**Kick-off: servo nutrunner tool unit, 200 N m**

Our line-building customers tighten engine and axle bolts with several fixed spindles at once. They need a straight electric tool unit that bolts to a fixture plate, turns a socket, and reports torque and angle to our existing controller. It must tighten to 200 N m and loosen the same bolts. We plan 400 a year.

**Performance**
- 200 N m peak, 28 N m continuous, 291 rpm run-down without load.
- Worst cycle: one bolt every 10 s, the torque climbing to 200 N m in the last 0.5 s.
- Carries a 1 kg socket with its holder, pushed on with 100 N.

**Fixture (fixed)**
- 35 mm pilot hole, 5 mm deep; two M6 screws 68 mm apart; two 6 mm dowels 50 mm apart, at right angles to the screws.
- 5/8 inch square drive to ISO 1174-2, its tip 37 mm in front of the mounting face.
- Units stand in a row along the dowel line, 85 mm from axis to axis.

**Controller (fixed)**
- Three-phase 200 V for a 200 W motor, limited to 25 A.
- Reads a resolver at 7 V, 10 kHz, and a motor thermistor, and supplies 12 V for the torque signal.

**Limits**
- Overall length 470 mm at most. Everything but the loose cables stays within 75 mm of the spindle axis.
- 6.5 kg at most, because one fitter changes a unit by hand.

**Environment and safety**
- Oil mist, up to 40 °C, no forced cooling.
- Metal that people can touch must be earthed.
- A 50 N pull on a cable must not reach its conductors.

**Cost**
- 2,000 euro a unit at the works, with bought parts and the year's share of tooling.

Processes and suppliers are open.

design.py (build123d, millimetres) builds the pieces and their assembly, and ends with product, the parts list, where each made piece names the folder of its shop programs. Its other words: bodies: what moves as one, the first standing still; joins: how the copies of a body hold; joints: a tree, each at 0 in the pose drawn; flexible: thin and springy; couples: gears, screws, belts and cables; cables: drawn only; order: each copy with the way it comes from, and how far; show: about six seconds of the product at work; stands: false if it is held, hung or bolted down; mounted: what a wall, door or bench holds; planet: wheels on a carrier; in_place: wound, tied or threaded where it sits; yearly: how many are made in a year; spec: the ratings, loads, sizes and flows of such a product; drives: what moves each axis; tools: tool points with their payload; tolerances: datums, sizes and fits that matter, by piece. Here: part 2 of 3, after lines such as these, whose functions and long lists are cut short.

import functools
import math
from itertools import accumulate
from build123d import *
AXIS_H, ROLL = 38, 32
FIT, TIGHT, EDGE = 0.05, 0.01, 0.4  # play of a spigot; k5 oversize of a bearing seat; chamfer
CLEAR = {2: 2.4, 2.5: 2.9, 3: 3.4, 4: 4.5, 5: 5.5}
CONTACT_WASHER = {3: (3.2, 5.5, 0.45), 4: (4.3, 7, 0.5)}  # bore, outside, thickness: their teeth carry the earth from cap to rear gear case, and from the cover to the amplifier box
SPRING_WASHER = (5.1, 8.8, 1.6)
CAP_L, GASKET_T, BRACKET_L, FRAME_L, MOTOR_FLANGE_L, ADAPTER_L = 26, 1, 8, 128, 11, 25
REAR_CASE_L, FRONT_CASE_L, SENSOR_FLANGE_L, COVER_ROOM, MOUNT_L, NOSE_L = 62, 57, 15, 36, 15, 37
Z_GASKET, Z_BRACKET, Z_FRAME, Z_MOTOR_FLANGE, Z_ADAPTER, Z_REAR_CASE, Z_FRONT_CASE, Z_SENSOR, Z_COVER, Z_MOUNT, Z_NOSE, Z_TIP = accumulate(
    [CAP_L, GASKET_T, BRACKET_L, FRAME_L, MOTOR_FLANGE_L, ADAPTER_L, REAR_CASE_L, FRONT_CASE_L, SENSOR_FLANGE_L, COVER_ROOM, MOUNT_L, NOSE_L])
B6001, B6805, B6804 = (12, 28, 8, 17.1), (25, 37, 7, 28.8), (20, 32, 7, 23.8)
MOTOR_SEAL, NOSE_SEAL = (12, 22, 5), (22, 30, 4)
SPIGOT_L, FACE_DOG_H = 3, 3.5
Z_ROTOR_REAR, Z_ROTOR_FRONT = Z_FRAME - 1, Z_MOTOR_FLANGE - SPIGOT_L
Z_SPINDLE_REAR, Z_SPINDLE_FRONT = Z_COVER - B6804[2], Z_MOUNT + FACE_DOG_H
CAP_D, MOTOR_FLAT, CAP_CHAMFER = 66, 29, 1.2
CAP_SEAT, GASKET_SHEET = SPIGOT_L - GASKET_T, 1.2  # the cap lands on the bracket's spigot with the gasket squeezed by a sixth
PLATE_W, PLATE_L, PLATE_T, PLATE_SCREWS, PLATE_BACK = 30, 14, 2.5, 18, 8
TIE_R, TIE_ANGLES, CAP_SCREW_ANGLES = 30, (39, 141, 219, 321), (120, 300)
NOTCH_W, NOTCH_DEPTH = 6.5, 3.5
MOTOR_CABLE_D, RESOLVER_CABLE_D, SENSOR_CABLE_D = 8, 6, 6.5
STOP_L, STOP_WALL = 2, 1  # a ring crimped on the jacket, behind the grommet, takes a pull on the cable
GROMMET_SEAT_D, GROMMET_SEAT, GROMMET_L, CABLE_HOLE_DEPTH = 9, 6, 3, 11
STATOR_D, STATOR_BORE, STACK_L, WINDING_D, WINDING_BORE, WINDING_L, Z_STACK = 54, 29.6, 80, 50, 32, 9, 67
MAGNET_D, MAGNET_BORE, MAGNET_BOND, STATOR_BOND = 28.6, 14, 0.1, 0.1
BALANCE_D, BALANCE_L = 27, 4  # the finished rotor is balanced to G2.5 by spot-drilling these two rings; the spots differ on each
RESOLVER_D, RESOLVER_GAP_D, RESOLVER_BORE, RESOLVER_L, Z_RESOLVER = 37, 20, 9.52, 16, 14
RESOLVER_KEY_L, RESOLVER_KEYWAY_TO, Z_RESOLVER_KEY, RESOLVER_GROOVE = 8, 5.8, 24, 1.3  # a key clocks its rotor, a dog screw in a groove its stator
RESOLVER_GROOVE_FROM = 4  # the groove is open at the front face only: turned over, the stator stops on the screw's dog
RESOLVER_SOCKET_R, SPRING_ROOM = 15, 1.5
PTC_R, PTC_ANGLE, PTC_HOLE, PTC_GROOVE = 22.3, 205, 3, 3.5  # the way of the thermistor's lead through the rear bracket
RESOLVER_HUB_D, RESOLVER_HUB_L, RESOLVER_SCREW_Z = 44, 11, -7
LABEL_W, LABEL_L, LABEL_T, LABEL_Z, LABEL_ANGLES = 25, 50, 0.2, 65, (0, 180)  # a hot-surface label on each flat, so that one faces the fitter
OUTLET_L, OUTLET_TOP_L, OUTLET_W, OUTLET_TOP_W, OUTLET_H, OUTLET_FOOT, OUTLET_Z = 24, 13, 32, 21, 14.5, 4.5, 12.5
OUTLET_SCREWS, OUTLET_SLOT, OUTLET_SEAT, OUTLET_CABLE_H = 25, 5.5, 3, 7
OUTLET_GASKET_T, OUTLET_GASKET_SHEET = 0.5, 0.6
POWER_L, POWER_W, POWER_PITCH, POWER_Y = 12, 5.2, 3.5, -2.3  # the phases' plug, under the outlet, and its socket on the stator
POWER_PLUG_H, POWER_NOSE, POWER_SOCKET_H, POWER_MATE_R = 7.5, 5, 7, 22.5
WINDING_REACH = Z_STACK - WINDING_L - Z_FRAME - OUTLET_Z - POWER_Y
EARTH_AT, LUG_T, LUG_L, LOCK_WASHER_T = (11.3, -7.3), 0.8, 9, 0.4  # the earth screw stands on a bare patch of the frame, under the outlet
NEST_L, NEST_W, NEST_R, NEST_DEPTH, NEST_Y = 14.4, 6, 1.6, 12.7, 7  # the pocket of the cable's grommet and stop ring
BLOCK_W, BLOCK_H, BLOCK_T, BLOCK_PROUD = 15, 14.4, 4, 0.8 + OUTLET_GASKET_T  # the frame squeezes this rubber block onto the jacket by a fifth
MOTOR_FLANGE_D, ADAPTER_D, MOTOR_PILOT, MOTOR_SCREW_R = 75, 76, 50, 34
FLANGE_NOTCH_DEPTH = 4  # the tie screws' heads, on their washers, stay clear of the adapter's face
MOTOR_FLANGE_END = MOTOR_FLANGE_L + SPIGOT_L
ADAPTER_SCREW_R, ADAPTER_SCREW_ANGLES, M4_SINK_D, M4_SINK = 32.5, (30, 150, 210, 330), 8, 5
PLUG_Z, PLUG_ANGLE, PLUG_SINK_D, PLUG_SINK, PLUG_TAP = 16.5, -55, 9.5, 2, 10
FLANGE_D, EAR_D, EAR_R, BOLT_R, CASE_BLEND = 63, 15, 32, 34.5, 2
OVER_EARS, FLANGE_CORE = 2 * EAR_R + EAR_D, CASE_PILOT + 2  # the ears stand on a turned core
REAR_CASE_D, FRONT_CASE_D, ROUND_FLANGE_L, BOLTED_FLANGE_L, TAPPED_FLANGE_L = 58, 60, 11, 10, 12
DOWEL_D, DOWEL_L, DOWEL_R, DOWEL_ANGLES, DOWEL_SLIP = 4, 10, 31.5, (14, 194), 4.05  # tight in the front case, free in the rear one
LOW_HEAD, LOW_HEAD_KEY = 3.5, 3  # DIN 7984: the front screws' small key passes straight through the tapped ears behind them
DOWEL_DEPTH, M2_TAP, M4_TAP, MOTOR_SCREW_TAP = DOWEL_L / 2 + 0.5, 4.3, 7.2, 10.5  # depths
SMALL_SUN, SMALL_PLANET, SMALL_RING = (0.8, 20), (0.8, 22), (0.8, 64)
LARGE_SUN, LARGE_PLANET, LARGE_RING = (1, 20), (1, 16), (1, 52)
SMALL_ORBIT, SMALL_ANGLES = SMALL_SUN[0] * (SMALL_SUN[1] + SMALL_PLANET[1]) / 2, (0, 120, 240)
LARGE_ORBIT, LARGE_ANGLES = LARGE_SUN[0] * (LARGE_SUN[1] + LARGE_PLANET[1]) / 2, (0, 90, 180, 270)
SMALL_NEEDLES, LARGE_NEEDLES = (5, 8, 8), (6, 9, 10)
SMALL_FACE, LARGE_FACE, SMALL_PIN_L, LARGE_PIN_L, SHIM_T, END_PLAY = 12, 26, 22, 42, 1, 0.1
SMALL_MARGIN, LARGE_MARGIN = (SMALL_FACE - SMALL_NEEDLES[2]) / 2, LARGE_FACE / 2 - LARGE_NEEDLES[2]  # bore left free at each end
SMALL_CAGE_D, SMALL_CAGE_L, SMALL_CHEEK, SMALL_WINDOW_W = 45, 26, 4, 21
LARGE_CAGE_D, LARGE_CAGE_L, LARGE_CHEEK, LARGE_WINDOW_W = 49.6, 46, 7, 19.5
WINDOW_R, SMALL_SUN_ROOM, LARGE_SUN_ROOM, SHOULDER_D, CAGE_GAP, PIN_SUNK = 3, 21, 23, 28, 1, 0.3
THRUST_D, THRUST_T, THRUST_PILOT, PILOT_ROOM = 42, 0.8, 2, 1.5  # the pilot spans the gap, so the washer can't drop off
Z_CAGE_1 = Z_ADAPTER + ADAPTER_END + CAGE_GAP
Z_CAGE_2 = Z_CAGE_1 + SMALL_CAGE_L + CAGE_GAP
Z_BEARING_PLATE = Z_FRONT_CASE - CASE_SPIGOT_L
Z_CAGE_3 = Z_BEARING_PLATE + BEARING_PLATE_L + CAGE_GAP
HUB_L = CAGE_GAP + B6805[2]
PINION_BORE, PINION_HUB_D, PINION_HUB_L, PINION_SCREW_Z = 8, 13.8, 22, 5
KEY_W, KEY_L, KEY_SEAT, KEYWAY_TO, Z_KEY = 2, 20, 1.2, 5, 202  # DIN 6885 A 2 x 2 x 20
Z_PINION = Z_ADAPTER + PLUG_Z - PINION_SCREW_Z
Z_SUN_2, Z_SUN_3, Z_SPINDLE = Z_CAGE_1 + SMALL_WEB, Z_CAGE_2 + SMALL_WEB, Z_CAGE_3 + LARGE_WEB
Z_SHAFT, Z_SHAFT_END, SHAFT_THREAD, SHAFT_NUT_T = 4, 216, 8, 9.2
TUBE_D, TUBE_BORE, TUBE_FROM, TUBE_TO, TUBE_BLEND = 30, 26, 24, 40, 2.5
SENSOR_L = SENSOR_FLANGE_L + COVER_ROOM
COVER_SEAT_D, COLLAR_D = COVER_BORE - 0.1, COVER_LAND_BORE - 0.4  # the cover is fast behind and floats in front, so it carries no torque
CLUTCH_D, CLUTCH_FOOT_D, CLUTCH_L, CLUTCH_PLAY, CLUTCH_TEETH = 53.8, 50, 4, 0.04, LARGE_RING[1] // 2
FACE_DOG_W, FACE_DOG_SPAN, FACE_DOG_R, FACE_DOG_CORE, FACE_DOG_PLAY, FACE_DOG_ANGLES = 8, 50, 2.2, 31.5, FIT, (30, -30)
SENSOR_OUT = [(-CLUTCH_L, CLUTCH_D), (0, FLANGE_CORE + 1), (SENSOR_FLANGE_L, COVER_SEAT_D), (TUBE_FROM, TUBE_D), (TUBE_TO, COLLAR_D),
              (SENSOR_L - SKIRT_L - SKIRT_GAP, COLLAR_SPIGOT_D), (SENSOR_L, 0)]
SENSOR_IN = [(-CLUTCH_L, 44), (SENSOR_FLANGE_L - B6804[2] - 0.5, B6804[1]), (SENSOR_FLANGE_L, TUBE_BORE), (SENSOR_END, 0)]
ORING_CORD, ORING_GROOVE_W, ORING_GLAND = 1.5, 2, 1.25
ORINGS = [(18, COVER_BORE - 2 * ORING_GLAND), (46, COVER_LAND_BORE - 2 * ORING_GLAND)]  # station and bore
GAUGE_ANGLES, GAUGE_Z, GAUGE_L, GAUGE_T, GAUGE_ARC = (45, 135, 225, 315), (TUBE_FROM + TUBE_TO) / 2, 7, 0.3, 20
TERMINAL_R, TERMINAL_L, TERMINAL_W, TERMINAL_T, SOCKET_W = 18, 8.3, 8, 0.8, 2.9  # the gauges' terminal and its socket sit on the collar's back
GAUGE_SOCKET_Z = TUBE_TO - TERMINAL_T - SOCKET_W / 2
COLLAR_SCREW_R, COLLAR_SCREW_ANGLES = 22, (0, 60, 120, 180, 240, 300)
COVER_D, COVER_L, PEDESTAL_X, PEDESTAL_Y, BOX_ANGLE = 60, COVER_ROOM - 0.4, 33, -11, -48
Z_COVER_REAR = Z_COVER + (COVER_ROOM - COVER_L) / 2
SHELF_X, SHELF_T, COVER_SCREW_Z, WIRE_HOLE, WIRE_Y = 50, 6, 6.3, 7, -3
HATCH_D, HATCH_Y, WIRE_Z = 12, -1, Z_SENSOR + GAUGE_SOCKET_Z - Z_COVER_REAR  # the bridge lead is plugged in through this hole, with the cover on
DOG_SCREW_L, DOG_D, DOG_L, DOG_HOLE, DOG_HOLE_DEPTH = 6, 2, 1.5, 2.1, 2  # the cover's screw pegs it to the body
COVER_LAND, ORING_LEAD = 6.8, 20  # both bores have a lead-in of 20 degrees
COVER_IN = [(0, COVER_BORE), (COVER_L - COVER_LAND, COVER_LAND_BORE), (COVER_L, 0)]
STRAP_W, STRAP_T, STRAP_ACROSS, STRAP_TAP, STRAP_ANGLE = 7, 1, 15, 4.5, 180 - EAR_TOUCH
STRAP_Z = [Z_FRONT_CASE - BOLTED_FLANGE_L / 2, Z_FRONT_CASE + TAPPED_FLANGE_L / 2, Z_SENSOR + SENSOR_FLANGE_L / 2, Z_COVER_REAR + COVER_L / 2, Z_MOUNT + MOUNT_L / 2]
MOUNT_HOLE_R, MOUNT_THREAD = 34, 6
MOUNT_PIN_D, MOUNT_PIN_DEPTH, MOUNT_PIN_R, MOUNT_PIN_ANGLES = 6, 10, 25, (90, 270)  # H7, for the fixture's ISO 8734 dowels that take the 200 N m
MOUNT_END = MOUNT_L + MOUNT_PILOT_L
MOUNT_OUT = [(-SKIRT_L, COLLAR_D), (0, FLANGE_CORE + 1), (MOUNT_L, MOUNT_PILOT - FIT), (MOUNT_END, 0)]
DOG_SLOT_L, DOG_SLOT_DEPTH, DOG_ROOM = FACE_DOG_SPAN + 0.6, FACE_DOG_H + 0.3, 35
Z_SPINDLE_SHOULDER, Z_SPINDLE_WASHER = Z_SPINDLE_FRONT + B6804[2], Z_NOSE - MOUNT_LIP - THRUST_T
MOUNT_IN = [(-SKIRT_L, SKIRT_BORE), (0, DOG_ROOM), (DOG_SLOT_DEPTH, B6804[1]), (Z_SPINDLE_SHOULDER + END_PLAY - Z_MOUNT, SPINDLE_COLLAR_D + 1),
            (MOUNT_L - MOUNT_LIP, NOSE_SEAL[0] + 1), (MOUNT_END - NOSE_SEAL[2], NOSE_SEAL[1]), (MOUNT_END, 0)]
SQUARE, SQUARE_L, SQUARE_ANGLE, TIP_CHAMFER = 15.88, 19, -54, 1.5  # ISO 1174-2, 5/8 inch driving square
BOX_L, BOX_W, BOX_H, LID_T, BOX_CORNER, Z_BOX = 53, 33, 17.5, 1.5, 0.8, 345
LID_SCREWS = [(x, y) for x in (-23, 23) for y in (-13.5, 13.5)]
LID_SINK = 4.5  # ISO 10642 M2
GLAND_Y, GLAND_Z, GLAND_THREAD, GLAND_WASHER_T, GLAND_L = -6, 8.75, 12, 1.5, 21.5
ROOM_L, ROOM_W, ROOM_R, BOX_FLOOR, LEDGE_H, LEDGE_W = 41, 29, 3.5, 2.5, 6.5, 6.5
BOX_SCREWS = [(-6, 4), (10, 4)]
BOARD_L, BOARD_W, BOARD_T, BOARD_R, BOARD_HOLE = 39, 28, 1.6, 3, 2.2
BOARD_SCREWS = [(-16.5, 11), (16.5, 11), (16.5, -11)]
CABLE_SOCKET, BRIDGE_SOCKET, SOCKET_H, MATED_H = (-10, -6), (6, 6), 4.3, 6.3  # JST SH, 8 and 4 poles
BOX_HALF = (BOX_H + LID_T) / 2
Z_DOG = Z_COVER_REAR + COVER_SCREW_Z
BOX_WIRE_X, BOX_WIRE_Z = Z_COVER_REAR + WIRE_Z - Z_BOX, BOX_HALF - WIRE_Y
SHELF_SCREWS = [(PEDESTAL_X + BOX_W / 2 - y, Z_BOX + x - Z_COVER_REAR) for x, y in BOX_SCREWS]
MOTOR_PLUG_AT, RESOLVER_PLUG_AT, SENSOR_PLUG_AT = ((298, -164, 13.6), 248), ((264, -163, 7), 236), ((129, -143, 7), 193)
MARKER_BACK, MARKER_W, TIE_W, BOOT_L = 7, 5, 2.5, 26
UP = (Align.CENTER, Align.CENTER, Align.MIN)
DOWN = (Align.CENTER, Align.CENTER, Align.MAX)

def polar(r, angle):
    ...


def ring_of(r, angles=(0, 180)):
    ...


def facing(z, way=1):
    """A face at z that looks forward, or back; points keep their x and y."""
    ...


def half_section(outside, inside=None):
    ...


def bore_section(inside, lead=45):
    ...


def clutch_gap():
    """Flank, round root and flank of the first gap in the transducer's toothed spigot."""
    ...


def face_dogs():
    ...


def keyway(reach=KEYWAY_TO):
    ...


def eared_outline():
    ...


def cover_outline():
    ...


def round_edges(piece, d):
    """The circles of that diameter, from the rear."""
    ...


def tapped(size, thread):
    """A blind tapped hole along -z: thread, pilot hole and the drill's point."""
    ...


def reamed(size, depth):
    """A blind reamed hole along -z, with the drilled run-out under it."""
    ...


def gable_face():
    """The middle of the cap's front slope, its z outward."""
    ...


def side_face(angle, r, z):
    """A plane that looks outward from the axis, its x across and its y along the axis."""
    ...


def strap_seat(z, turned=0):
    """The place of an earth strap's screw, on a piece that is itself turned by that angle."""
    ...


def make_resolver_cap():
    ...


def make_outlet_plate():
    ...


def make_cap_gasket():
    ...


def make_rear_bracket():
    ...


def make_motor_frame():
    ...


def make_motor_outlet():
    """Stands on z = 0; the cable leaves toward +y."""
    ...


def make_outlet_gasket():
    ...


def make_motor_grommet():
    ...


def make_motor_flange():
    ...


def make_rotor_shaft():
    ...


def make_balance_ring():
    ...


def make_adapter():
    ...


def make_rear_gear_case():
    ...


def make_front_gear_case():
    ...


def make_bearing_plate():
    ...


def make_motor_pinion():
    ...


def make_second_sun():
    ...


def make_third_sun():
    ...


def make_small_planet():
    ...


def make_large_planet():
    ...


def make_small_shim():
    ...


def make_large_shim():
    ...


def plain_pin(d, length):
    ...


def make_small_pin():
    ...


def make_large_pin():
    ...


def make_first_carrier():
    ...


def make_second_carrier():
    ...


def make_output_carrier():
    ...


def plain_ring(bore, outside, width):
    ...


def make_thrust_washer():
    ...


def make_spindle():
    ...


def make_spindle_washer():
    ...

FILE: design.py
def make_transducer_body():
    with BuildPart() as body:
        extrude(eared_outline(), SENSOR_FLANGE_L, dir=(0, 0, 1))
        Hole(FLANGE_CORE / 2)
        revolve(half_section(SENSOR_OUT))
        fillet(round_edges(body, TUBE_D), TUBE_BLEND)
        extrude(Pos(Z=SENSOR_L) * face_dogs(), FACE_DOG_H)
        chamfer(body.edges().group_by(Axis.Z)[-1], EDGE)
        revolve(bore_section(SENSOR_IN), mode=Mode.SUBTRACT)
        with BuildSketch(Plane.XZ):
            with Locations([(bore / 2, z) for z, bore in ORINGS]):
                Rectangle(2, ORING_GROOVE_W, align=(Align.MIN, Align.CENTER))
        revolve(mode=Mode.SUBTRACT)
        with BuildSketch(), PolarLocations(0, CLUTCH_TEETH):
            add(Face(Wire(clutch_gap()).close()))
        extrude(amount=CLUTCH_L, dir=(0, 0, -1), mode=Mode.SUBTRACT)
        with Locations(ring_of(BOLT_R)):
            Hole(5 / 2)
        with Locations(strap_seat(SENSOR_FLANGE_L / 2)):
            add(tapped(3, STRAP_TAP), mode=Mode.SUBTRACT)
        with facing(SENSOR_L)(ring_of(COLLAR_SCREW_R, COLLAR_SCREW_ANGLES)):
            add(tapped(4, M4_TAP), mode=Mode.SUBTRACT)
        with Locations(side_face(BOX_ANGLE, COVER_SEAT_D / 2, Z_DOG - Z_SENSOR)):
            Cylinder(DOG_HOLE / 2, DOG_HOLE_DEPTH, align=DOWN, mode=Mode.SUBTRACT)
    return body.part


def make_transducer_cover():
    with BuildPart() as cover:
        extrude(cover_outline(), COVER_L)
        revolve(bore_section(COVER_IN, ORING_LEAD), mode=Mode.SUBTRACT)
        with Locations(side_face(0, PEDESTAL_X, 0)):
            with Locations((HATCH_Y, WIRE_Z)):
                Hole(HATCH_D / 2, 8)
            with Locations((0, COVER_SCREW_Z)):
                Hole(3 / 2, 8)
        with Locations(strap_seat(COVER_L / 2, BOX_ANGLE)):
            add(tapped(3, STRAP_TAP), mode=Mode.SUBTRACT)
        with Locations(Plane.XZ.offset(-BOX_HALF)), Locations(SHELF_SCREWS):
            Hole(3 / 2, SHELF_T)
    return cover.part


def make_mounting_flange():
    with BuildPart() as flange:
        extrude(eared_outline(), MOUNT_L, dir=(0, 0, 1))
        Hole(FLANGE_CORE / 2)
        revolve(half_section(MOUNT_OUT, MOUNT_IN))
        with Locations(ring_of(MOUNT_HOLE_R)):
            Hole(MOUNT_THREAD / 2)
        with Locations(strap_seat(MOUNT_L / 2)):
            add(tapped(3, STRAP_TAP), mode=Mode.SUBTRACT)
        with facing(MOUNT_L)(ring_of(MOUNT_PIN_R, MOUNT_PIN_ANGLES)):
            add(reamed(MOUNT_PIN_D, MOUNT_PIN_DEPTH), mode=Mode.SUBTRACT)
        with facing(MOUNT_L)(ring_of(COLLAR_SCREW_R, COLLAR_SCREW_ANGLES)):
            CounterBoreHole(CLEAR[4] / 2, M4_SINK_D / 2, M4_SINK)
        with BuildSketch():
            for angle in FACE_DOG_ANGLES:
                RectangleRounded(DOG_SLOT_L, FACE_DOG_W, FACE_DOG_R, rotation=angle)
        extrude(amount=DOG_SLOT_DEPTH, mode=Mode.SUBTRACT)
    return flange.part


def make_amplifier_box():
    with BuildPart() as box:
        with BuildSketch():
            RectangleRounded(BOX_L, BOX_W, BOX_CORNER)
        extrude(amount=BOX_H)
        with BuildSketch(Plane.XY.offset(LEDGE_H)):
            RectangleRounded(ROOM_L, ROOM_W, ROOM_R)
        with BuildSketch(Plane.XY.offset(BOX_FLOOR)), Locations((-LEDGE_W / 2, -LEDGE_W / 2)):
            RectangleRounded(ROOM_L - LEDGE_W, ROOM_W - LEDGE_W, ROOM_R)
        extrude(amount=BOX_H, mode=Mode.SUBTRACT)
        with facing(BOX_H)(LID_SCREWS):
            add(tapped(2, M2_TAP), mode=Mode.SUBTRACT)
        with facing(LEDGE_H)(BOARD_SCREWS):
            add(tapped(2, M2_TAP), mode=Mode.SUBTRACT)
        with Locations(BOX_SCREWS):
            Hole(CLEAR[3] / 2)
        with Locations(Plane((-BOX_L / 2, GLAND_Y, GLAND_Z), z_dir=(-1, 0, 0))):
            Hole(GLAND_THREAD / 2, 9)
        with Locations(Plane((BOX_WIRE_X, BOX_W / 2, BOX_WIRE_Z), z_dir=(0, 1, 0))):
            Hole(WIRE_HOLE / 2, 4)
    return box.part


def make_box_lid():
    with BuildPart() as lid:
        with BuildSketch():
            RectangleRounded(BOX_L, BOX_W, BOX_CORNER)
        extrude(amount=LID_T)
        with facing(LID_T)(LID_SCREWS):
            CounterSinkHole(CLEAR[2] / 2, LID_SINK / 2, counter_sink_angle=90)
    return lid.part


def make_amplifier_board():
    with BuildPart() as board:
        with BuildSketch():
            RectangleRounded(BOARD_L, BOARD_W, BOARD_R)
            with Locations(BOARD_SCREWS):
                Circle(BOARD_HOLE / 2, mode=Mode.SUBTRACT)
        extrude(amount=BOARD_T)
    return board.part


# ---------------------------------------------------------------- Bought parts
def make_motor_stator():
    with BuildPart() as stator:
        Cylinder(STATOR_D / 2, STACK_L, align=UP)
        with Locations((0, 0, STACK_L / 2)):
            Cylinder(WINDING_D / 2, STACK_L + 2 * WINDING_L)
        for end in (facing(-WINDING_L, -1), facing(STACK_L + WINDING_L)):
            with end([(0, 0)]):
                CounterBoreHole(STATOR_BORE / 2, WINDING_BORE / 2, WINDING_L)
        ends = stator.edges().filter_by(GeomType.CIRCLE).group_by(Axis.Z)
        fillet(ends[0] + ends[-1], 2)
    return stator.part


def make_magnet_rotor():
    return plain_ring(MAGNET_BORE, MAGNET_D, STACK_L)


def make_resolver_stator():
    with BuildPart() as stator:
        add(plain_ring(RESOLVER_GAP_D + 0.3, RESOLVER_D - 0.02, RESOLVER_L))
        with Locations((-RESOLVER_D / 2, 0, RESOLVER_GROOVE_FROM)):
            Box(2 * RESOLVER_GROOVE, DOG_HOLE, RESOLVER_L, align=UP, mode=Mode.SUBTRACT)
    return stator.part


def make_resolver_rotor():
    with BuildPart() as rotor:
        add(plain_ring(RESOLVER_BORE, RESOLVER_GAP_D - 0.5, RESOLVER_L))
        extrude(keyway(RESOLVER_KEYWAY_TO), RESOLVER_L, mode=Mode.SUBTRACT)
    return rotor.part


def power_nose(grip=0):
    """Square at one end and round at the other, so that it goes in one way only."""
    with BuildSketch() as outline:
        Rectangle(POWER_L - 1.6 + grip, POWER_W - 1.6 + grip)
        fillet(outline.vertices().group_by(Axis.X)[0], 1.6)
    return outline.sketch


def make_motor_socket():
    """Its mouth is at z = 0; its foot reaches along y to the end winding."""
    with BuildPart() as socket:
        Box(POWER_L, POWER_W, POWER_SOCKET_H, align=DOWN)
        with Locations((0, 0, -2.8)):
            Box(POWER_L, WINDING_REACH, 1.7, align=(Align.CENTER, Align.MIN, Align.MAX))
        extrude(power_nose(), -POWER_NOSE, mode=Mode.SUBTRACT)
    return socket.part


def make_motor_lead_plug():
    with BuildPart() as plug:
        with BuildSketch():
            RectangleRounded(POWER_L, POWER_W, 1)
        extrude(amount=POWER_PLUG_H)
        extrude(power_nose(grip=0.05), -POWER_NOSE)
    return plug.part


def make_inner_ring(bore, _outside, width, split):
    with BuildPart() as ring:
        Cylinder(split / 2, width, align=UP)
        with Locations((0, 0, width / 2)):
            Torus(split / 2 - 0.4, 1)
        Hole(bore / 2)
        chamfer([e for e in ring.edges().filter_by(GeomType.CIRCLE) if e.radius < bore / 2 + 0.1], 0.3)
    return ring.part


def make_outer_ring(_bore, outside, width, split):
    with BuildPart() as ring:
        Cylinder(outside / 2, width, align=UP)
        chamfer(ring.edges().filter_by(GeomType.CIRCLE), 0.3)
        Hole(split / 2 + 0.015)
        with Locations((0, 0, width / 2)):
            Torus(split / 2 - 0.4, 1.02, mode=Mode.SUBTRACT)
    return ring.part


def make_shaft_seal(bore, outside, width):
    """As sold, with the rim over size and the lip under; the lip looks toward -z."""
    r, out = bore / 2 - 0.25, outside / 2 + 0.12
    with BuildPart() as seal:
        with BuildSketch(Plane.XZ):
            Polygon((out, 0), (out, width), (r + 0.6, width), (r, 1.6), (r, 0.6), (r + 1.2, 0.6), (r + 1.6, width - 1.2), (out - 1.2, width - 1.2), (out - 1.2, 0), align=None)
        revolve()
    return seal.part


def make_needle_cage(bore, outside, width):
    return plain_ring(bore, outside, width)


def make_wave_spring():
    strip, crest = 0.3, SPRING_ROOM - 0.1  # as fitted, with its waves straight across
    with BuildPart() as spring:
        with BuildSketch(Plane.XZ):
            with BuildLine():
                for lift in (0, strip):
                    Spline([(6 * k, lift + crest * (k % 2 == 0)) for k in range(-3, 4)], tangents=[(1, 0)] * 2)
                Line((-18, 0), (-18, strip))
                Line((18, 0), (18, strip))
            make_face()
        extrude(amount=15, both=True)
        Cylinder(27.8 / 2, 10, mode=Mode.INTERSECT)
        Hole(22 / 2)
    return spring.part


def make_grommet(bore, seat, length):
    """As it is before its seat squeezes it."""
    return plain_ring(bore, seat + 0.8, length)


def make_cable_stop(cable_d):
    return plain_ring(cable_d, cable_d + 2 * STOP_WALL, STOP_L)


def make_o_ring(bore):
    with BuildPart() as ring:
        Torus((bore + ORING_CORD) / 2, ORING_CORD / 2)
    return ring.part


def make_key(length):
    with BuildPart() as key:
        with BuildSketch():
            SlotOverall(length, KEY_W, rotation=90)
        extrude(amount=KEY_W)
        chamfer(key.edges().group_by(Axis.Z)[-1], 0.25)
    return key.part


def make_cap_screw(d, length, low=False):
    head, key = {3: (5.5, 2.5), 4: (7, 3), 5: (8.5, 4)}[d]
    high, socket = (LOW_HEAD, LOW_HEAD_KEY) if low else (d, key)
    with BuildPart() as screw:
        Cylinder(head / 2, high, align=UP)
        Cylinder(d / 2, length, align=DOWN)
        rims = screw.edges().filter_by(GeomType.CIRCLE).sort_by(Axis.Z)
        chamfer([rims[0], rims[-1]], d / 10)
        with BuildSketch(Plane.XY.offset(high)):
            RegularPolygon(socket / 2, 6, major_radius=False)
        extrude(amount=-0.55 * d, mode=Mode.SUBTRACT)
    return screw.part


def make_pan_screw(d, length):
    head, high = {2: (4, 1.6), 2.5: (5, 2.1), 3: (5.6, 2.4)}[d]
    with BuildPart() as screw:
        Cylinder(head / 2, high, align=UP)
        fillet(screw.edges().sort_by(Axis.Z)[-1], high / 2)
        Cylinder(d / 2, length, align=DOWN)
        with BuildSketch(Plane.XY.offset(high)):
            Rectangle(head / 2, d / 4)
            Rectangle(d / 4, head / 2)
        extrude(amount=-0.6 * high, mode=Mode.SUBTRACT)
    return screw.part


def make_lid_screw():
    with BuildPart() as screw:
        Cone(1, 2.24, 1.24, align=DOWN)
        Cylinder(1, 5, align=DOWN)
        with BuildSketch():
            RegularPolygon(1.3 / 2, 6, major_radius=False)
        extrude(amount=-0.9, mode=Mode.SUBTRACT)
    return screw.part


def make_set_screw(d, length):
    with BuildPart() as screw:
        Cylinder(d / 2, length, align=DOWN)
        chamfer(screw.edges().sort_by(Axis.Z)[0], min(0.12 * d, 0.6))
        with BuildSketch():
            RegularPolygon(d / 4, 6, major_radius=False)
        extrude(amount=-0.4 * length, mode=Mode.SUBTRACT)
    return screw.part


def make_dog_screw():
    with BuildPart() as screw:
        add(make_set_screw(3, DOG_SCREW_L - DOG_L))
        with Locations((0, 0, -DOG_SCREW_L)):
            Cylinder(DOG_D / 2, DOG_L, align=UP)
    return screw.part


def make_shaft_nut():
    with BuildPart() as nut:
        with BuildSketch():
            RegularPolygon(13 / 2, 6, major_radius=False)
        extrude(amount=6.8)
        Cylinder(12.2 / 2, SHAFT_NUT_T, align=UP)
        Hole(SHAFT_THREAD / 2)
    return nut.part


def make_earth_lug():
    with BuildPart() as lug:
        with BuildSketch():
            Circle(3)
            Rectangle(3, LUG_L, align=(Align.CENTER, Align.MAX))
            Circle(1.6, mode=Mode.SUBTRACT)
        extrude(amount=LUG_T)
        with Locations((0, 2 - LUG_L, 0)):
            Box(3, 4, 3, align=UP)
    return lug.part


def make_earth_strap():
    """As fitted, with its first eye at the origin; y runs along the tool."""
    eyes = [(0, z - STRAP_Z[0]) for z in STRAP_Z]
    with BuildPart() as strap:
        with BuildSketch():
            with Locations((0, eyes[-1][1] / 2)):
                SlotCenterToCenter(eyes[-1][1], STRAP_W, rotation=90)
            with Locations(eyes):
                Circle(CLEAR[3] / 2, mode=Mode.SUBTRACT)
        extrude(amount=STRAP_T)
    return strap.part


def make_warning_label():
    with BuildPart() as label:
        with BuildSketch():
            RectangleRounded(LABEL_W, LABEL_L, 2)
        extrude(amount=LABEL_T)
    return label.part


def make_strain_gauge():
    """A patch bonded round the torsion tube, about +x."""
    with BuildPart() as foil:
        with BuildSketch(Plane.XZ.rotated((0, 0, -GAUGE_ARC / 2))), Locations((TUBE_D / 2, 0)):
            Rectangle(GAUGE_T, GAUGE_L, align=(Align.MIN, Align.CENTER))
        revolve(revolution_arc=GAUGE_ARC)
    return foil.part


def make_bridge_terminal():
    with BuildPart() as terminal:
        Box(TERMINAL_L, TERMINAL_W, TERMINAL_T, align=(Align.MIN, Align.CENTER, Align.MAX))
    return terminal.part


def keyed_outline(poles, grip=0):
    with BuildSketch() as outline:
        Rectangle(poles + 0.6 + grip, 1.9 + grip)
        with Locations((0, 0.45)):
            Rectangle(poles + 1.2, 0.6)
    return outline.sketch


def make_socket(poles):
    with BuildPart() as socket:
        Box(poles + 2, SOCKET_W, SOCKET_H, align=UP)
        extrude(Pos(Z=SOCKET_H) * keyed_outline(poles), -3, mode=Mode.SUBTRACT)
    return socket.part


def make_lead_plug(poles):
    with BuildPart() as plug:
        Box(poles + 2, 2.8, MATED_H - SOCKET_H, align=UP)
        extrude(keyed_outline(poles, grip=0.05), -3)
    return plug.part


def make_gland():
    with BuildPart() as gland:
        with BuildSketch():
            RegularPolygon(14 / 2, 6, major_radius=False)
        extrude(amount=4.5)
        with BuildSketch(Plane.XY.offset(5.5)):
            RegularPolygon(14 / 2, 6, major_radius=False)
        extrude(amount=10)
        Cylinder(13.8 / 2, GLAND_L, align=UP)
        fillet(gland.edges().sort_by(Axis.Z)[-1], 3.3)
        Cylinder(GLAND_THREAD / 2, 8, align=DOWN)
        Hole(SENSOR_CABLE_D / 2)
    return gland.part


def make_motor_plug():
    with BuildPart() as plug:
        with BuildSketch(Plane.XZ):
            Polygon((0, 0), (10, 0), (11.5, 1.5), (11.5, 20), (10, 20), (10, 21), (11, 21), (11.2, 34), (12.3, 47), (11.8, 47), (11.8, 47.4), (12.6, 47.4), (13, 56), (12.6, 60.5),
                    (9.6, 60.5), (9.6, 61), (11.2, 61.8), (11.2, 62.3), (9.6, 63.2), (9.6, 63.7), (11.2, 64.5), (11.2, 65), (9.6, 66), (7.6, 66), (7.6, 69), (6.6, 69), (6.6, 60), (0, 60), align=None)
        revolve()
        with BuildSketch(*[side_face(a, 11.6, 54.3) for a in range(0, 360, 20)]):  # grip ribs
            Ellipse(1.1, 5.7)
        extrude(amount=1.9)
        with PolarLocations(12, 6):  # spanner flats of the cable nut
            Box(3, 12, 14, mode=Mode.SUBTRACT)
        with Locations((0, 0, 31)), PolarLocations(110.3, 2, -45):  # finger hollows
            Cylinder(100, 20, rotation=(90, 0, 0), mode=Mode.SUBTRACT)
        with Locations((0, 0, 60)), PolarLocations(4, 4):  # contacts
            Cylinder(3 / 2, 7, align=UP)
    return plug.part


def make_resolver_plug():
    with BuildPart() as plug:
        with BuildSketch(Plane.XZ):
            Polygon((0, 0), (3.9, 0), (4.4, 0.6), (4.4, 11.5), (5, 12), (5, 24), (6.4, 24), (7, 24.6), (7, 31.4), (6.4, 32), (5, 32), (5, 33.5), (4.2, 33.5), (4.2, 29), (0, 29), align=None)
        revolve()
        with BuildSketch(Plane.XY.offset(19)):
            RegularPolygon(5.3, 6, major_radius=False)
        extrude(amount=5)
        with Locations(side_face(-80, 3.8, 3)):  # the cable clamp's screw
            Cylinder(1.6, 1.6, align=UP)
        with Locations((0, 0, 27.5)), PolarLocations(7.1, 24, 7.5):  # knurl
            Cylinder(0.4, 6, mode=Mode.SUBTRACT)
        with Locations((0, 0, 29)), PolarLocations(2.6, 8):  # contacts
            Cylinder(0.4, 4, align=UP)
    return plug.part


def make_plug_boot():
    with BuildPart() as boot:
        with BuildSketch(Plane.XZ):
            Polygon((0, 0), (4, 0), (5.1, 13), (5.5, 13), (5.8, 20), (5.6, BOOT_L), (0, BOOT_L), align=None)
        revolve()
    return boot.part


def make_transducer_plug():
    with BuildPart() as plug:
        with BuildSketch(Plane.XZ):
            Polygon((0, 0), (5.3, 0), (5.3, 3), (6.5, 3), (7, 3.5), (7, 4.6), (6.5, 4.6), (6.5, 5.3), (7, 5.3), (7, 11), (6.6, 11.3), (6.6, 15), (6.1, 15.5), (5, 15.5), (5, 10), (0, 10), align=None)
        revolve()
        with PolarLocations(5.8, 2, -50):  # spanner flats of the neck
            Box(2, 8, 3, align=UP, mode=Mode.SUBTRACT)
        with Locations((0, 0, 8)), PolarLocations(7.15, 24, 7.5):  # knurl
            Cylinder(0.4, 5.6, mode=Mode.SUBTRACT)
        with facing(10)(ring_of(3, range(0, 360, 45)) + ring_of(1)):  # contacts
            Cylinder(0.35, 4, align=UP)
    return plug.part


def make_cable_tie(span, d):
    """A band round cables of diameter d whose axes are span apart, with its head on +x."""
    with BuildPart() as tie:
        with BuildSketch():
            for across, mode in ((d + 2.4, Mode.ADD), (d, Mode.SUBTRACT)):
                SlotCenterToCenter(span, across, mode=mode) if span else Circle(across / 2, mode=mode)
        extrude(amount=TIE_W / 2, both=True)
        with Locations(((span + d) / 2 + 2.4, 0)):
            Box(4, 4.2, 4.6)
        fillet(tie.edges().group_by(Axis.X)[-1], 0.8)
    return tie.part


def make_marker(d, arc):
    """The marker on a tie's band, opposite its head."""
    with BuildPart() as marker:
        with BuildSketch(Plane.XZ.rotated((0, 0, 180 - arc / 2))), Locations((d / 2, 0)):
            Rectangle(1.7, MARKER_W, align=(Align.MIN, Align.CENTER))
            Rectangle(1.2, TIE_W, align=(Align.MIN, Align.CENTER), mode=Mode.SUBTRACT)
        revolve(revolution_arc=arc)
    return marker.part


# ---------------------------------------------------------------- Places
TOOL = Plane((0, 0, AXIS_H), x_dir=(0, *polar(1, 180 + ROLL)), z_dir=(1, 0, 0)).location
FLIP = Rot(180, 0, 0)


def at(z, angle=0, r=0):
    """A place on the unit: its station, and the angle and distance about the axis."""
    return TOOL * Rot(0, 0, angle) * Pos(r, 0, z)


def outward(z, angle, r):
    return TOOL * side_face(angle, r, z).location


def lying(point, heading, roll=0):
    """z runs level along the heading; x is up, then rolled."""
    return Plane(point, x_dir=(0, 0, 1), z_dir=(*polar(1, heading), 0)).location * Rot(0, 0, roll)


def meshed(angle, sun, planet):
    """Turns a planet that stands at this angle into mesh."""
    return Rot(0, 0, 180 + (180 + angle * sun[1]) / planet[1])


BOX = at(Z_BOX, BOX_ANGLE) * Plane((PEDESTAL_X + BOX_W / 2, BOX_HALF, 0), x_dir=(0, 0, 1), z_dir=(0, -1, 0)).location
GLAND = BOX * Plane((-BOX_L / 2, GLAND_Y, GLAND_Z), x_dir=(0, 0, 1), z_dir=(-1, 0, 0)).location
GABLE = TOOL * gable_face().location
FRAME_FLAT = outward(Z_FRAME + OUTLET_Z, 0, MOTOR_FLAT)
OUTLET = FRAME_FLAT * Pos(Z=OUTLET_GASKET_T)
POWER_SEAT = outward(Z_FRAME + OUTLET_Z + POWER_Y, 0, POWER_MATE_R)
RESOLVER_SEAT = at(Z_RESOLVER, 180, RESOLVER_SOCKET_R) * Rot(0, 0, 90) * FLIP
GAUGE_SEAT = outward(Z_SENSOR + GAUGE_SOCKET_Z, BOX_ANGLE, TERMINAL_R + TERMINAL_L - SOCKET_H)
MOTOR_JACKET_END, RESOLVER_JACKET_END = NEST_Y - NEST_W / 2, -8.5
EARTH = FRAME_FLAT * Pos(*EARTH_AT, LOCK_WASHER_T) * Rot(0, 0, -90)
STRAP_SEATS = [TOOL * strap_seat(z) for z in STRAP_Z]
KEY_ANGLE = 126  # the pinion's set screw stands near the grease hole
CABLE_SEAT, BRIDGE_SEAT = BOX * Pos(*CABLE_SOCKET, LEDGE_H + BOARD_T) * Rot(0, 0, 90), BOX * Pos(*BRIDGE_SOCKET, LEDGE_H + BOARD_T)
SMALL_SEATS = [(z, a) for z in (Z_CAGE_1, Z_CAGE_2) for a in SMALL_ANGLES]
SMALL_PLANETS = [at(z + SMALL_CHEEK + END_PLAY + SHIM_T, a, SMALL_ORBIT) * meshed(a, SMALL_SUN, SMALL_PLANET) for z, a in SMALL_SEATS]
LARGE_PLANETS = [at(Z_CAGE_3 + LARGE_CHEEK + END_PLAY + SHIM_T, a, LARGE_ORBIT) * meshed(a, LARGE_SUN, LARGE_PLANET) for a in LARGE_ANGLES]
Z_CARRIER_BEARINGS = (Z_CAGE_1 - HUB_L, Z_BEARING_PLATE)
MOTOR_TAG, RESOLVER_TAG, SENSOR_TAG = (lying(*plug, roll) * Pos(Z=-MARKER_BACK) for plug, roll in ((MOTOR_PLUG_AT, 30), (RESOLVER_PLUG_AT, 90), (SENSOR_PLUG_AT, 60)))
# The seats of the screws that have washers
SEATS = {
    "Cap": [at(NOTCH_DEPTH, a, TIE_R) * FLIP for a in CAP_SCREW_ANGLES],
    "Bracket": [at(Z_BRACKET + NOTCH_DEPTH, a, TIE_R) * FLIP for a in TIE_ANGLES],
    "Flange": [at(Z_ADAPTER - FLANGE_NOTCH_DEPTH, a, TIE_R) for a in TIE_ANGLES],
    "Motor": [at(Z_MOTOR_FLANGE, a, MOTOR_SCREW_R) * FLIP for a in (0, 180)],
    "Adapter": [at(Z_ADAPTER + M4_SINK, a, ADAPTER_SCREW_R) * FLIP for a in ADAPTER_SCREW_ANGLES],
    "Case": [at(Z_FRONT_CASE - BOLTED_FLANGE_L, a, BOLT_R) * FLIP for a in (0, 180)],
    "Transducer": [at(Z_SENSOR - BOLTED_FLANGE_L, a, BOLT_R) * FLIP for a in (0, 180)],
}
ON_M3, ON_M4, ON_M5 = (Pos(Z=washer[2]) for washer in (CONTACT_WASHER[3], CONTACT_WASHER[4], SPRING_WASHER))

if __name__ == "__main__":
    small_planet, large_planet, thrust_washer = make_small_planet(), make_large_planet(), make_thrust_washer()
    small_cage, large_cage = make_needle_cage(*SMALL_NEEDLES), make_needle_cage(*LARGE_NEEDLES)
    small_shim, large_shim, balance_ring = make_small_shim(), make_large_shim(), make_balance_ring()
    small_pin, large_pin, dowel = make_small_pin(), make_large_pin(), plain_pin(DOWEL_D + TIGHT, DOWEL_L)
    washer_m3, washer_m4, washer_m5 = plain_ring(*CONTACT_WASHER[3]), plain_ring(*CONTACT_WASHER[4]), plain_ring(*SPRING_WASHER)
    earth_washer, transducer_screw = plain_ring(3.2, 6, LOCK_WASHER_T), make_cap_screw(5, 20, low=True)
    rotor_inner, rotor_outer, carrier_inner, carrier_outer = make_inner_ring(*B6001), make_outer_ring(*B6001), make_inner_ring(*B6805), make_outer_ring(*B6805)
    cap_screw, bracket_screw, flange_screw = make_cap_screw(3, 30), make_cap_screw(3, 12), make_cap_screw(3, 16)
    motor_screw, adapter_screw, collar_screw, case_screw = make_cap_screw(4, 20), make_cap_screw(4, 25), make_cap_screw(4, 16), make_cap_screw(5, 20)
    plate_screw, board_screw, outlet_screw, box_screw, lid_screw = make_pan_screw(2, 6), make_pan_screw(2, 5), make_pan_screw(2.5, 8), make_pan_screw(3, 8), make_lid_screw()
    spindle_inner, spindle_outer, gauge = make_inner_ring(*B6804), make_outer_ring(*B6804), make_strain_gauge()
    strap_screw, warning_label = make_pan_screw(3, 6), make_warning_label()
    assembly = Compound(children=[
        at(0) * make_resolver_cap(),  # Resolver cap-1
        *[seat * washer_m3 for seat in SEATS["Cap"]],  # Cap washer
        *[seat * ON_M3 * cap_screw for seat in SEATS["Cap"]],  # Cap screw
        GABLE * Pos(Z=-GROMMET_SEAT) * make_cable_stop(RESOLVER_CABLE_D),  # Resolver cable stop-1
        GABLE * FLIP * make_grommet(RESOLVER_CABLE_D, GROMMET_SEAT_D, GROMMET_L),  # Resolver grommet-1
        GABLE * make_outlet_plate(),  # Outlet plate-1
        *[GABLE * Pos(x, y, PLATE_T) * plate_screw for x, y in ring_of(PLATE_SCREWS / 2)],  # Plate screw
        at(Z_GASKET - (GASKET_SHEET - GASKET_T) / 2) * make_cap_gasket(),  # Cap gasket-1
        at(Z_BRACKET) * make_rear_bracket(),  # Rear bracket-1
        *[seat * washer_m3 for seat in SEATS["Bracket"]],  # Bracket washer
        *[seat * ON_M3 * bracket_screw for seat in SEATS["Bracket"]],  # Bracket screw
        EARTH * make_earth_lug(),  # Earth lug-1
        *[EARTH * Pos(Z=z) * earth_washer for z in (-LOCK_WASHER_T, LUG_T)],  # Earth washer
        EARTH * Pos(Z=LUG_T + LOCK_WASHER_T) * make_pan_screw(3, 6),  # Earth screw-1
        at(Z_RESOLVER) * make_resolver_stator(),  # Resolver stator-1
        outward(Z_BRACKET + RESOLVER_SCREW_Z, 180, RESOLVER_D / 2 - RESOLVER_GROOVE + DOG_SCREW_L) * make_dog_screw(),  # Resolver set screw-1
        RESOLVER_SEAT * make_socket(8),  # Resolver socket-1
        RESOLVER_SEAT * Pos(Z=SOCKET_H) * make_lead_plug(8),  # Resolver lead plug-1
        outward(Z_RESOLVER_KEY, KEY_ANGLE, RESOLVER_BORE / 2 - KEY_SEAT) * make_key(RESOLVER_KEY_L),  # Resolver key-1
        at(Z_RESOLVER, KEY_ANGLE) * make_resolver_rotor(),  # Resolver rotor-1
        at(Z_RESOLVER) * FLIP * make_shaft_nut(),  # Shaft nut-1
        at(Z_ROTOR_REAR - SPRING_ROOM) * make_wave_spring(),  # Wave washer-1
        at(Z_FRAME) * make_motor_frame(),  # Motor frame-1
        *[outward(Z_FRAME + LABEL_Z, a, MOTOR_FLAT) * warning_label for a in LABEL_ANGLES],  # Warning label
        POWER_SEAT * make_motor_socket(),  # Motor socket-1
        POWER_SEAT * make_motor_lead_plug(),  # Motor lead plug-1
        FRAME_FLAT * Pos(Z=(OUTLET_GASKET_T - OUTLET_GASKET_SHEET) / 2) * make_outlet_gasket(),  # Outlet gasket-1
        OUTLET * make_motor_outlet(),  # Motor outlet-1
        OUTLET * Pos(0, NEST_Y + NEST_W / 2, BLOCK_H / 2 - BLOCK_PROUD) * Rot(90, 0, 0) * make_motor_grommet(),  # Motor grommet-1
        OUTLET * Pos(0, MOTOR_JACKET_END, OUTLET_CABLE_H) * Rot(-90, 0, 0) * make_cable_stop(MOTOR_CABLE_D),  # Motor cable stop-1
        *[OUTLET * Pos(x, y, OUTLET_SEAT) * outlet_screw for x, y in ring_of(OUTLET_SCREWS / 2)],  # Outlet screw
        at(Z_STACK) * make_motor_stator(),  # Motor stator-1
        at(Z_STACK) * make_magnet_rotor(),  # Magnet rotor-1
        *[at(z) * balance_ring for z in (Z_STACK - BALANCE_L, Z_STACK + STACK_L)],  # Balance ring
        at(Z_SHAFT, KEY_ANGLE) * make_rotor_shaft(),  # Rotor shaft-1
        *[at(z) * rotor_inner for z in (Z_ROTOR_REAR, Z_ROTOR_FRONT)],  # Rotor bearing inner
        *[at(z) * rotor_outer for z in (Z_ROTOR_REAR, Z_ROTOR_FRONT)],  # Rotor bearing outer
        at(Z_MOTOR_FLANGE) * make_motor_flange(),  # Motor flange-1
        *[seat * washer_m3 for seat in SEATS["Flange"]],  # Flange washer
        *[seat * ON_M3 * flange_screw for seat in SEATS["Flange"]],  # Flange screw
        at(Z_MOTOR_FLANGE + MOTOR_FLANGE_END) * FLIP * make_shaft_seal(*MOTOR_SEAL),  # Motor seal-1
        *[seat * washer_m4 for seat in SEATS["Motor"]],  # Motor washer
        *[seat * ON_M4 * motor_screw for seat in SEATS["Motor"]],  # Motor screw

        outward(Z_KEY, KEY_ANGLE, PINION_BORE / 2 - KEY_SEAT) * make_key(KEY_L),  # Key-1
        at(Z_PINION, KEY_ANGLE) * make_motor_pinion(),  # Motor pinion-1
        outward(Z_PINION + PINION_SCREW_Z, KEY_ANGLE + 180, PINION_BORE / 2 + 3) * make_set_screw(3, 3),  # Pinion set screw-1
        at(Z_ADAPTER) * make_adapter(),  # Adapter-1
        *[seat * washer_m4 for seat in SEATS["Adapter"]],  # Adapter washer
        *[seat * ON_M4 * adapter_screw for seat in SEATS["Adapter"]],  # Adapter screw
        outward(Z_ADAPTER + PLUG_Z, PLUG_ANGLE, ADAPTER_D / 2 - 1.5) * make_set_screw(8, 8),  # Grease screw-1
        at(Z_REAR_CASE) * make_rear_gear_case(),  # Rear gear case-1
        at(Z_BEARING_PLATE) * make_bearing_plate(),  # Bearing plate-1
        at(Z_FRONT_CASE) * make_front_gear_case(),  # Front gear case-1
        *[seat * washer_m5 for seat in SEATS["Case"]],  # Case washer
        *[seat * ON_M5 * case_screw for seat in SEATS["Case"]],  # Case screw
        *[seat * washer_m5 for seat in SEATS["Transducer"]],  # Transducer washer
        *[seat * ON_M5 * transducer_screw for seat in SEATS["Transducer"]],  # Transducer screw
        *[at(Z_FRONT_CASE - DOWEL_L / 2, a, DOWEL_R) * dowel for a in DOWEL_ANGLES],  # Dowel
        *[at(z) * carrier_inner for z in Z_CARRIER_BEARINGS],  # Carrier bearing inner
        *[at(z) * carrier_outer for z in Z_CARRIER_BEARINGS],  # Carrier bearing outer
        at(Z_CAGE_1) * make_first_carrier(),  # First carrier-1
        at(Z_SUN_2) * make_second_sun(),  # Second sun-1
        at(Z_CAGE_2) * make_second_carrier(),  # Second carrier-1
        at(Z_SUN_3) * make_third_sun(),  # Third sun-1
        at(Z_CAGE_3) * make_output_carrier(),  # Output carrier-1
        *[at(z - THRUST_T) * thrust_washer for z in (Z_CAGE_2, Z_CAGE_3)],  # Thrust washer
        *[place * small_planet for place in SMALL_PLANETS],  # Small planet
        *[place * Pos(Z=SMALL_MARGIN) * small_cage for place in SMALL_PLANETS],  # Small needle cage
        *[place * end * small_shim for place in SMALL_PLANETS for end in (Pos(Z=-SHIM_T), Pos(Z=SMALL_FACE + SHIM_T) * FLIP)],  # Small shim
        *[at(z + PIN_SUNK, a, SMALL_ORBIT) * small_pin for z, a in SMALL_SEATS],  # Small pin
        *[place * large_planet for place in LARGE_PLANETS],  # Large planet
        *[place * Pos(Z=z) * large_cage for place in LARGE_PLANETS for z in (LARGE_MARGIN, LARGE_FACE / 2)],  # Large needle cage
        *[place * end * large_shim for place in LARGE_PLANETS for end in (Pos(Z=-SHIM_T), Pos(Z=LARGE_FACE + SHIM_T) * FLIP)],  # Large shim
        *[at(Z_CAGE_3 + PIN_SUNK, a, LARGE_ORBIT) * large_pin for a in LARGE_ANGLES],  # Large pin
        at(Z_SENSOR) * make_transducer_body(),  # Transducer body-1
        at(Z_SPINDLE_WASHER) * make_spindle_washer(),  # Spindle washer-1
        at(Z_SPINDLE, SQUARE_ANGLE) * make_spindle(),  # Spindle-1
        *[at(z) * spindle_inner for z in (Z_SPINDLE_REAR, Z_SPINDLE_FRONT)],  # Spindle bearing inner
        *[at(z) * spindle_outer for z in (Z_SPINDLE_REAR, Z_SPINDLE_FRONT)],  # Spindle bearing outer
        *[at(Z_SENSOR + GAUGE_Z, BOX_ANGLE + a) * gauge for a in GAUGE_ANGLES],  # Strain gauge
        at(Z_SENSOR + TUBE_TO, BOX_ANGLE, TERMINAL_R) * make_bridge_terminal(),  # Bridge terminal-1
        GAUGE_SEAT * make_socket(4),  # Gauge socket-1
        GAUGE_SEAT * Pos(Z=SOCKET_H) * make_lead_plug(4),  # Gauge lead plug-1
        at(Z_SENSOR + ORINGS[0][0]) * make_o_ring(ORINGS[0][1]),  # Rear O-ring-1
        at(Z_SENSOR + ORINGS[1][0]) * make_o_ring(ORINGS[1][1]),  # O-ring-1
        at(Z_COVER_REAR, BOX_ANGLE) * make_transducer_cover(),  # Transducer cover-1
        outward(Z_DOG, BOX_ANGLE, COVER_SEAT_D / 2 + DOG_SCREW_L - DOG_L) * make_dog_screw(),  # Cover set screw-1
        at(Z_MOUNT) * make_mounting_flange(),  # Mounting flange-1
        *[seat * Pos(Z=z) * earth_washer for seat in STRAP_SEATS for z in (0, LOCK_WASHER_T + STRAP_T)],  # Strap washer
        STRAP_SEATS[0] * Pos(Z=LOCK_WASHER_T) * make_earth_strap(),  # Earth strap-1
        *[seat * Pos(Z=2 * LOCK_WASHER_T + STRAP_T) * strap_screw for seat in STRAP_SEATS],  # Strap screw
        *[at(Z_NOSE - M4_SINK, a, COLLAR_SCREW_R) * collar_screw for a in COLLAR_SCREW_ANGLES],  # Collar screw
        at(Z_MOUNT + MOUNT_END - NOSE_SEAL[2]) * make_shaft_seal(*NOSE_SEAL),  # Nose seal-1
        BOX * make_amplifier_box(),  # Amplifier box-1
        *[BOX * Pos(x, y, BOX_FLOOR) * washer_m3 for x, y in BOX_SCREWS],  # Box washer
        *[BOX * Pos(x, y, BOX_FLOOR) * ON_M3 * box_screw for x, y in BOX_SCREWS],  # Box screw
        BOX * Pos(BOX_WIRE_X, ROOM_W / 2, BOX_WIRE_Z) * Rot(-90, 0, 0) * make_grommet(4, WIRE_HOLE, 3),  # Wire grommet-1
        BOX * Pos(Z=LEDGE_H) * make_amplifier_board(),  # Amplifier board-1
        *[BOX * Pos(x, y, LEDGE_H + BOARD_T) * board_screw for x, y in BOARD_SCREWS],  # Board screw
        CABLE_SEAT * make_socket(8),  # Cable socket-1
        CABLE_SEAT * Pos(Z=SOCKET_H) * make_lead_plug(8),  # Cable lead plug-1
        BRIDGE_SEAT * make_socket(4),  # Bridge socket-1
        BRIDGE_SEAT * Pos(Z=SOCKET_H) * make_lead_plug(4),  # Bridge lead plug-1
        BOX * Pos(Z=BOX_H) * make_box_lid(),  # Box lid-1
        *[BOX * Pos(x, y, BOX_H + LID_T) * lid_screw for x, y in LID_SCREWS],  # Lid screw
        GLAND * plain_ring(GLAND_THREAD, 17, GLAND_WASHER_T),  # Gland washer-1
        GLAND * Pos(Z=GLAND_WASHER_T) * make_gland(),  # Cable gland-1
        lying(*MOTOR_PLUG_AT) * make_motor_plug(),  # Motor plug-1
        lying(*RESOLVER_PLUG_AT) * make_resolver_plug(),  # Resolver plug-1
        lying(*SENSOR_PLUG_AT) * make_plug_boot(),  # Plug boot-1
        lying(*SENSOR_PLUG_AT) * Pos(Z=BOOT_L) * make_transducer_plug(),  # Transducer plug-1
        MOTOR_TAG * make_cable_tie(0, MOTOR_CABLE_D),  # Motor cable tag-1
        MOTOR_TAG * make_marker(MOTOR_CABLE_D, 200),  # Motor marker tag-1
        RESOLVER_TAG * make_cable_tie(0, RESOLVER_CABLE_D),  # Resolver cable tag-1
        RESOLVER_TAG * make_marker(RESOLVER_CABLE_D, 280),  # Resolver marker tag-1
        SENSOR_TAG * make_cable_tie(0, SENSOR_CABLE_D),  # Transducer cable tag-1
        SENSOR_TAG * make_marker(SENSOR_CABLE_D, 280),  # Transducer marker tag-1
        Plane((266, -88, 20.6), x_dir=(0, -2, 3), z_dir=(2, -3, -2)).location * make_cable_tie(4.6, SENSOR_CABLE_D + 2),  # Crossing tie-1
        lying((232, -141.7, 4.5), 158, 90) * make_cable_tie(SENSOR_CABLE_D, SENSOR_CABLE_D),  # Loop tie-1
    ])


# ---------------------------------------------------------------- Product
def copies(piece, *numbers):
    return [f"{piece}-{n}" for n in numbers]


def every(piece, count):
    return copies(piece, *range(1, count + 1))


def point(place, x=0, y=0, z=0):
    return list((place * Pos(x, y, z)).position)


def way(place, x=0, y=0, z=0):
    return list(((place * Pos(x, y, z)).position - place.position).normalized())


def made(folder, material, finish):
    return {"folder": folder, "material": material, "finish": finish}


def put(names, source=None, travel=0):
    names = [names] if isinstance(names, str) else names
    return {"put": names, "from": source, "travel": travel} if source else {"put": names}


def rings(bearing, n=1):
    return [f"{bearing} bearing inner-{n}", f"{bearing} bearing outer-{n}"]


FRONT, REAR, LID_SIDE = [1, 0, 0], [-1, 0, 0], way(BOX, z=1)
ALUMINIUM, PROFILE, ALLOY_STEEL, GEAR_STEEL = "aluminium 6061-T6", "aluminium 6063-T6", "alloy steel 42CrMo4", "case-hardening steel 16MnCr5"
BLACK, ANODISED, OLIVE, GREY, IVORY, JACKET = "#2e2b2c paint", "#2e2b30 anodised aluminium", "#78705a steel", "#5c5752 steel", "#efe9d2 plastic", "#444240 rubber"
BRONZE, BRASS, BEARING_STEEL = "phosphor bronze", "brass C360", "bearing steel 100Cr6"
MOTOR = "frameless servo motor 54 x 80 for pulse duty, 200 V 200 W, 0.64 N m rated, 4.5 N m peak, 0.17 N m/A, 20000 rpm at most, with PTC thermistor"
RESOLVER = "brushless resolver size 15, 7 V 10 kHz"
SENSOR_PLUG = "push-pull plug with boot, Hirose HR10A-10P-10P"

# Each planet: its body, the body that carries it, its place, its copies, its ring gear, and its turns to one of the carrier
PLANETS = [(f"planet {n}", "first carrier" if n <= 3 else "second carrier", place,
            [f"Small planet-{n}", f"Small needle cage-{n}", *copies("Small shim", 2 * n - 1, 2 * n)], "Rear gear case-1", -SMALL_RING[1] / SMALL_PLANET[1])
           for n, place in enumerate(SMALL_PLANETS, 1)]
PLANETS += [(f"planet {n + 6}", "spindle", place,
             [f"Large planet-{n}", *copies("Large needle cage", 2 * n - 1, 2 * n), *copies("Large shim", 2 * n - 1, 2 * n)], "Front gear case-1", -LARGE_RING[1] / LARGE_PLANET[1])
            for n, place in enumerate(LARGE_PLANETS, 1)]


def loading(carrier_body, angles, pins):
    """Each planet, its needles shut in by its shims, goes through its window as one part; then the pins are pressed in."""
    steps = []
    for (name, _, _, (wheel, *cages, rear, front), _, _), angle in zip([p for p in PLANETS if p[1] == carrier_body], angles):
        steps += [{"group": name, "steps": [put(wheel), *[put(cage, FRONT, 30) for cage in cages], put(rear, REAR, 5), put(front, FRONT, 5)]},
                  put("@" + name, way(at(0, angle), x=1), 25)]
    return steps + [put(pins, REAR, 50)]


def gauge_lead(angle, z):
    """A twin lead round the tube, from the terminal to a gauge."""
    turn = angle if angle < 180 else angle - 360
    side = 1 if turn > 0 else -1
    pad = (at(Z_SENSOR + TUBE_TO - TERMINAL_T, BOX_ANGLE, TERMINAL_R + 1), (0, side * (2 - z / 3), 0), (0, 0, -1))
    places = [at(Z_SENSOR + GAUGE_Z + z, BOX_ANGLE + side * 25 + (turn - side * 25) * k / 4, TUBE_D / 2 + 2 * GAUGE_T) for k in range(5)]
    return core(0.6, "red", pad, *[(place, (0, 0, 0), (0, side, 0)) for place in places])


def pigtail(d, plug, points):
    spots = [Vector(p) for p in (*points, point(lying(*plug), z=-MARKER_BACK - 3), point(lying(*plug)))]
    legs = [(b - a).normalized() for a, b in zip(spots, spots[1:])]
    ways = [legs[0]] * 2 + [(a + b).normalized() for a, b in zip(legs[1:-2], legs[2:-1])] + [legs[-1]] * 2
    return {"d": d, "finish": JACKET, "through": [["housing", list(p), list(w)] for p, w in zip(spots, ways)]}


def core(d, finish, *stations):
    """A lead through stations (place, point, direction)."""
    return {"d": d, "finish": finish + " plastic", "through": [["housing", point(place, *p), way(place, *w)] for place, p, w in stations]}


def motor_core(finish, x, up, *stations):
    """Leaves the jacket in the outlet."""
    return core(2.2, finish, (OUTLET, (1.15 * x, MOTOR_JACKET_END, OUTLET_CABLE_H + 1.15 * up), (0, -1, 0)), *stations)


def phase(finish, x, up, pole):
    """From the cable to its plug, and from the socket into the winding."""
    return [motor_core(finish, x, up, (POWER_SEAT, (pole * POWER_PITCH, 0, POWER_PLUG_H), (0, 0, -1))),
            core(2.2, finish, *[(POWER_SEAT, (pole * POWER_PITCH, y, -1.6), (0, 1, 0)) for y in (POWER_W / 2, WINDING_REACH)])]


def resolver_pair(finish, k):
    """Half a turn round the cap's guard: slack enough to plug it in with the cap held off."""
    return core(1.2, finish, (GABLE, (1.2 * k, -1.2, RESOLVER_JACKET_END), (0, 0, -1)), (TOOL, (18.5 + 0.8 * k, 2 + k, Z_RESOLVER - 2.5), (-1, 1, -0.6)),
                *[(at(z, angle, 17 + 1.3 * k), (0, 0, 0), (0, 1, 0)) for z, angle in ((8, 45), (5.5, 90), (4.5, 135))],
                (RESOLVER_SEAT, (2 * k, 0, MATED_H), (0, 0, -1)))


def resolver_tail(finish, x):
    """From the socket into the resolver's winding."""
    return core(0.8, finish, (RESOLVER_SEAT, (x, -SOCKET_W / 2, 2.4), (0, -1, 0)), (RESOLVER_SEAT, (x, -SOCKET_W / 2 - 2.4, 0), (0, 0, -1)))


def thermistor_lead():
    """From the end winding, through the rear bracket, to the last two poles of the resolver's socket."""
    return core(1.2, "white", *[(at(z, PTC_ANGLE, PTC_R), (0, 0, 0), (0, 0, -1)) for z in (Z_STACK - WINDING_L, Z_RESOLVER + 2)],
                (RESOLVER_SEAT, (3, SOCKET_W / 2, 2.4), (-0.5, -1, 0)))


def into_plug(seat, x):
    """The bow under the lid with which a core enters its plug."""
    return (seat, (x, 2.4, MATED_H + 2.4), (0, -1, 0)), (seat, (x, 0, MATED_H), (0, 0, -1))


def cable_core(finish, x):
    return core(0.6, finish, (BOX, (3 - BOX_L / 2, GLAND_Y + 0.6 * x, GLAND_Z + 0.6), (1, 0, 0)), *into_plug(CABLE_SEAT, x))


def bridge_core(finish, x):
    return core(0.6, finish, (GAUGE_SEAT, (x, 0, MATED_H), (0, 0, 1)),
                *[(BOX, (BOX_WIRE_X + 0.7 * x, BOX_W / 2 + y, BOX_WIRE_Z - 1), (0, -1, 0)) for y in (0, -2)], *into_plug(BRIDGE_SEAT, x))


def with_washers(use, source):
    """Each screw takes its washer before it is brought."""
    return [{"group": f"{use} screw {n}", "steps": [put(f"{use} screw-{n}"), put(f"{use} washer-{n}", [-v for v in source], 35)]} for n in range(1, len(SEATS[use]) + 1)]


def screws(use, source, travel):
    return [step for group in with_washers(use, source) for step in (group, put("@" + group["group"], source, travel))]


def screws_behind(use):
    """Two screws that come in from the side, behind their flange; the driver then comes straight from the rear."""
    return [step for group, seat in zip(with_washers(use, REAR), SEATS[use])
            for step in (group, {"put": ["@" + group["group"]], "path": [[-21, 0, 0], [30 * v for v in way(seat, x=1)]]})]
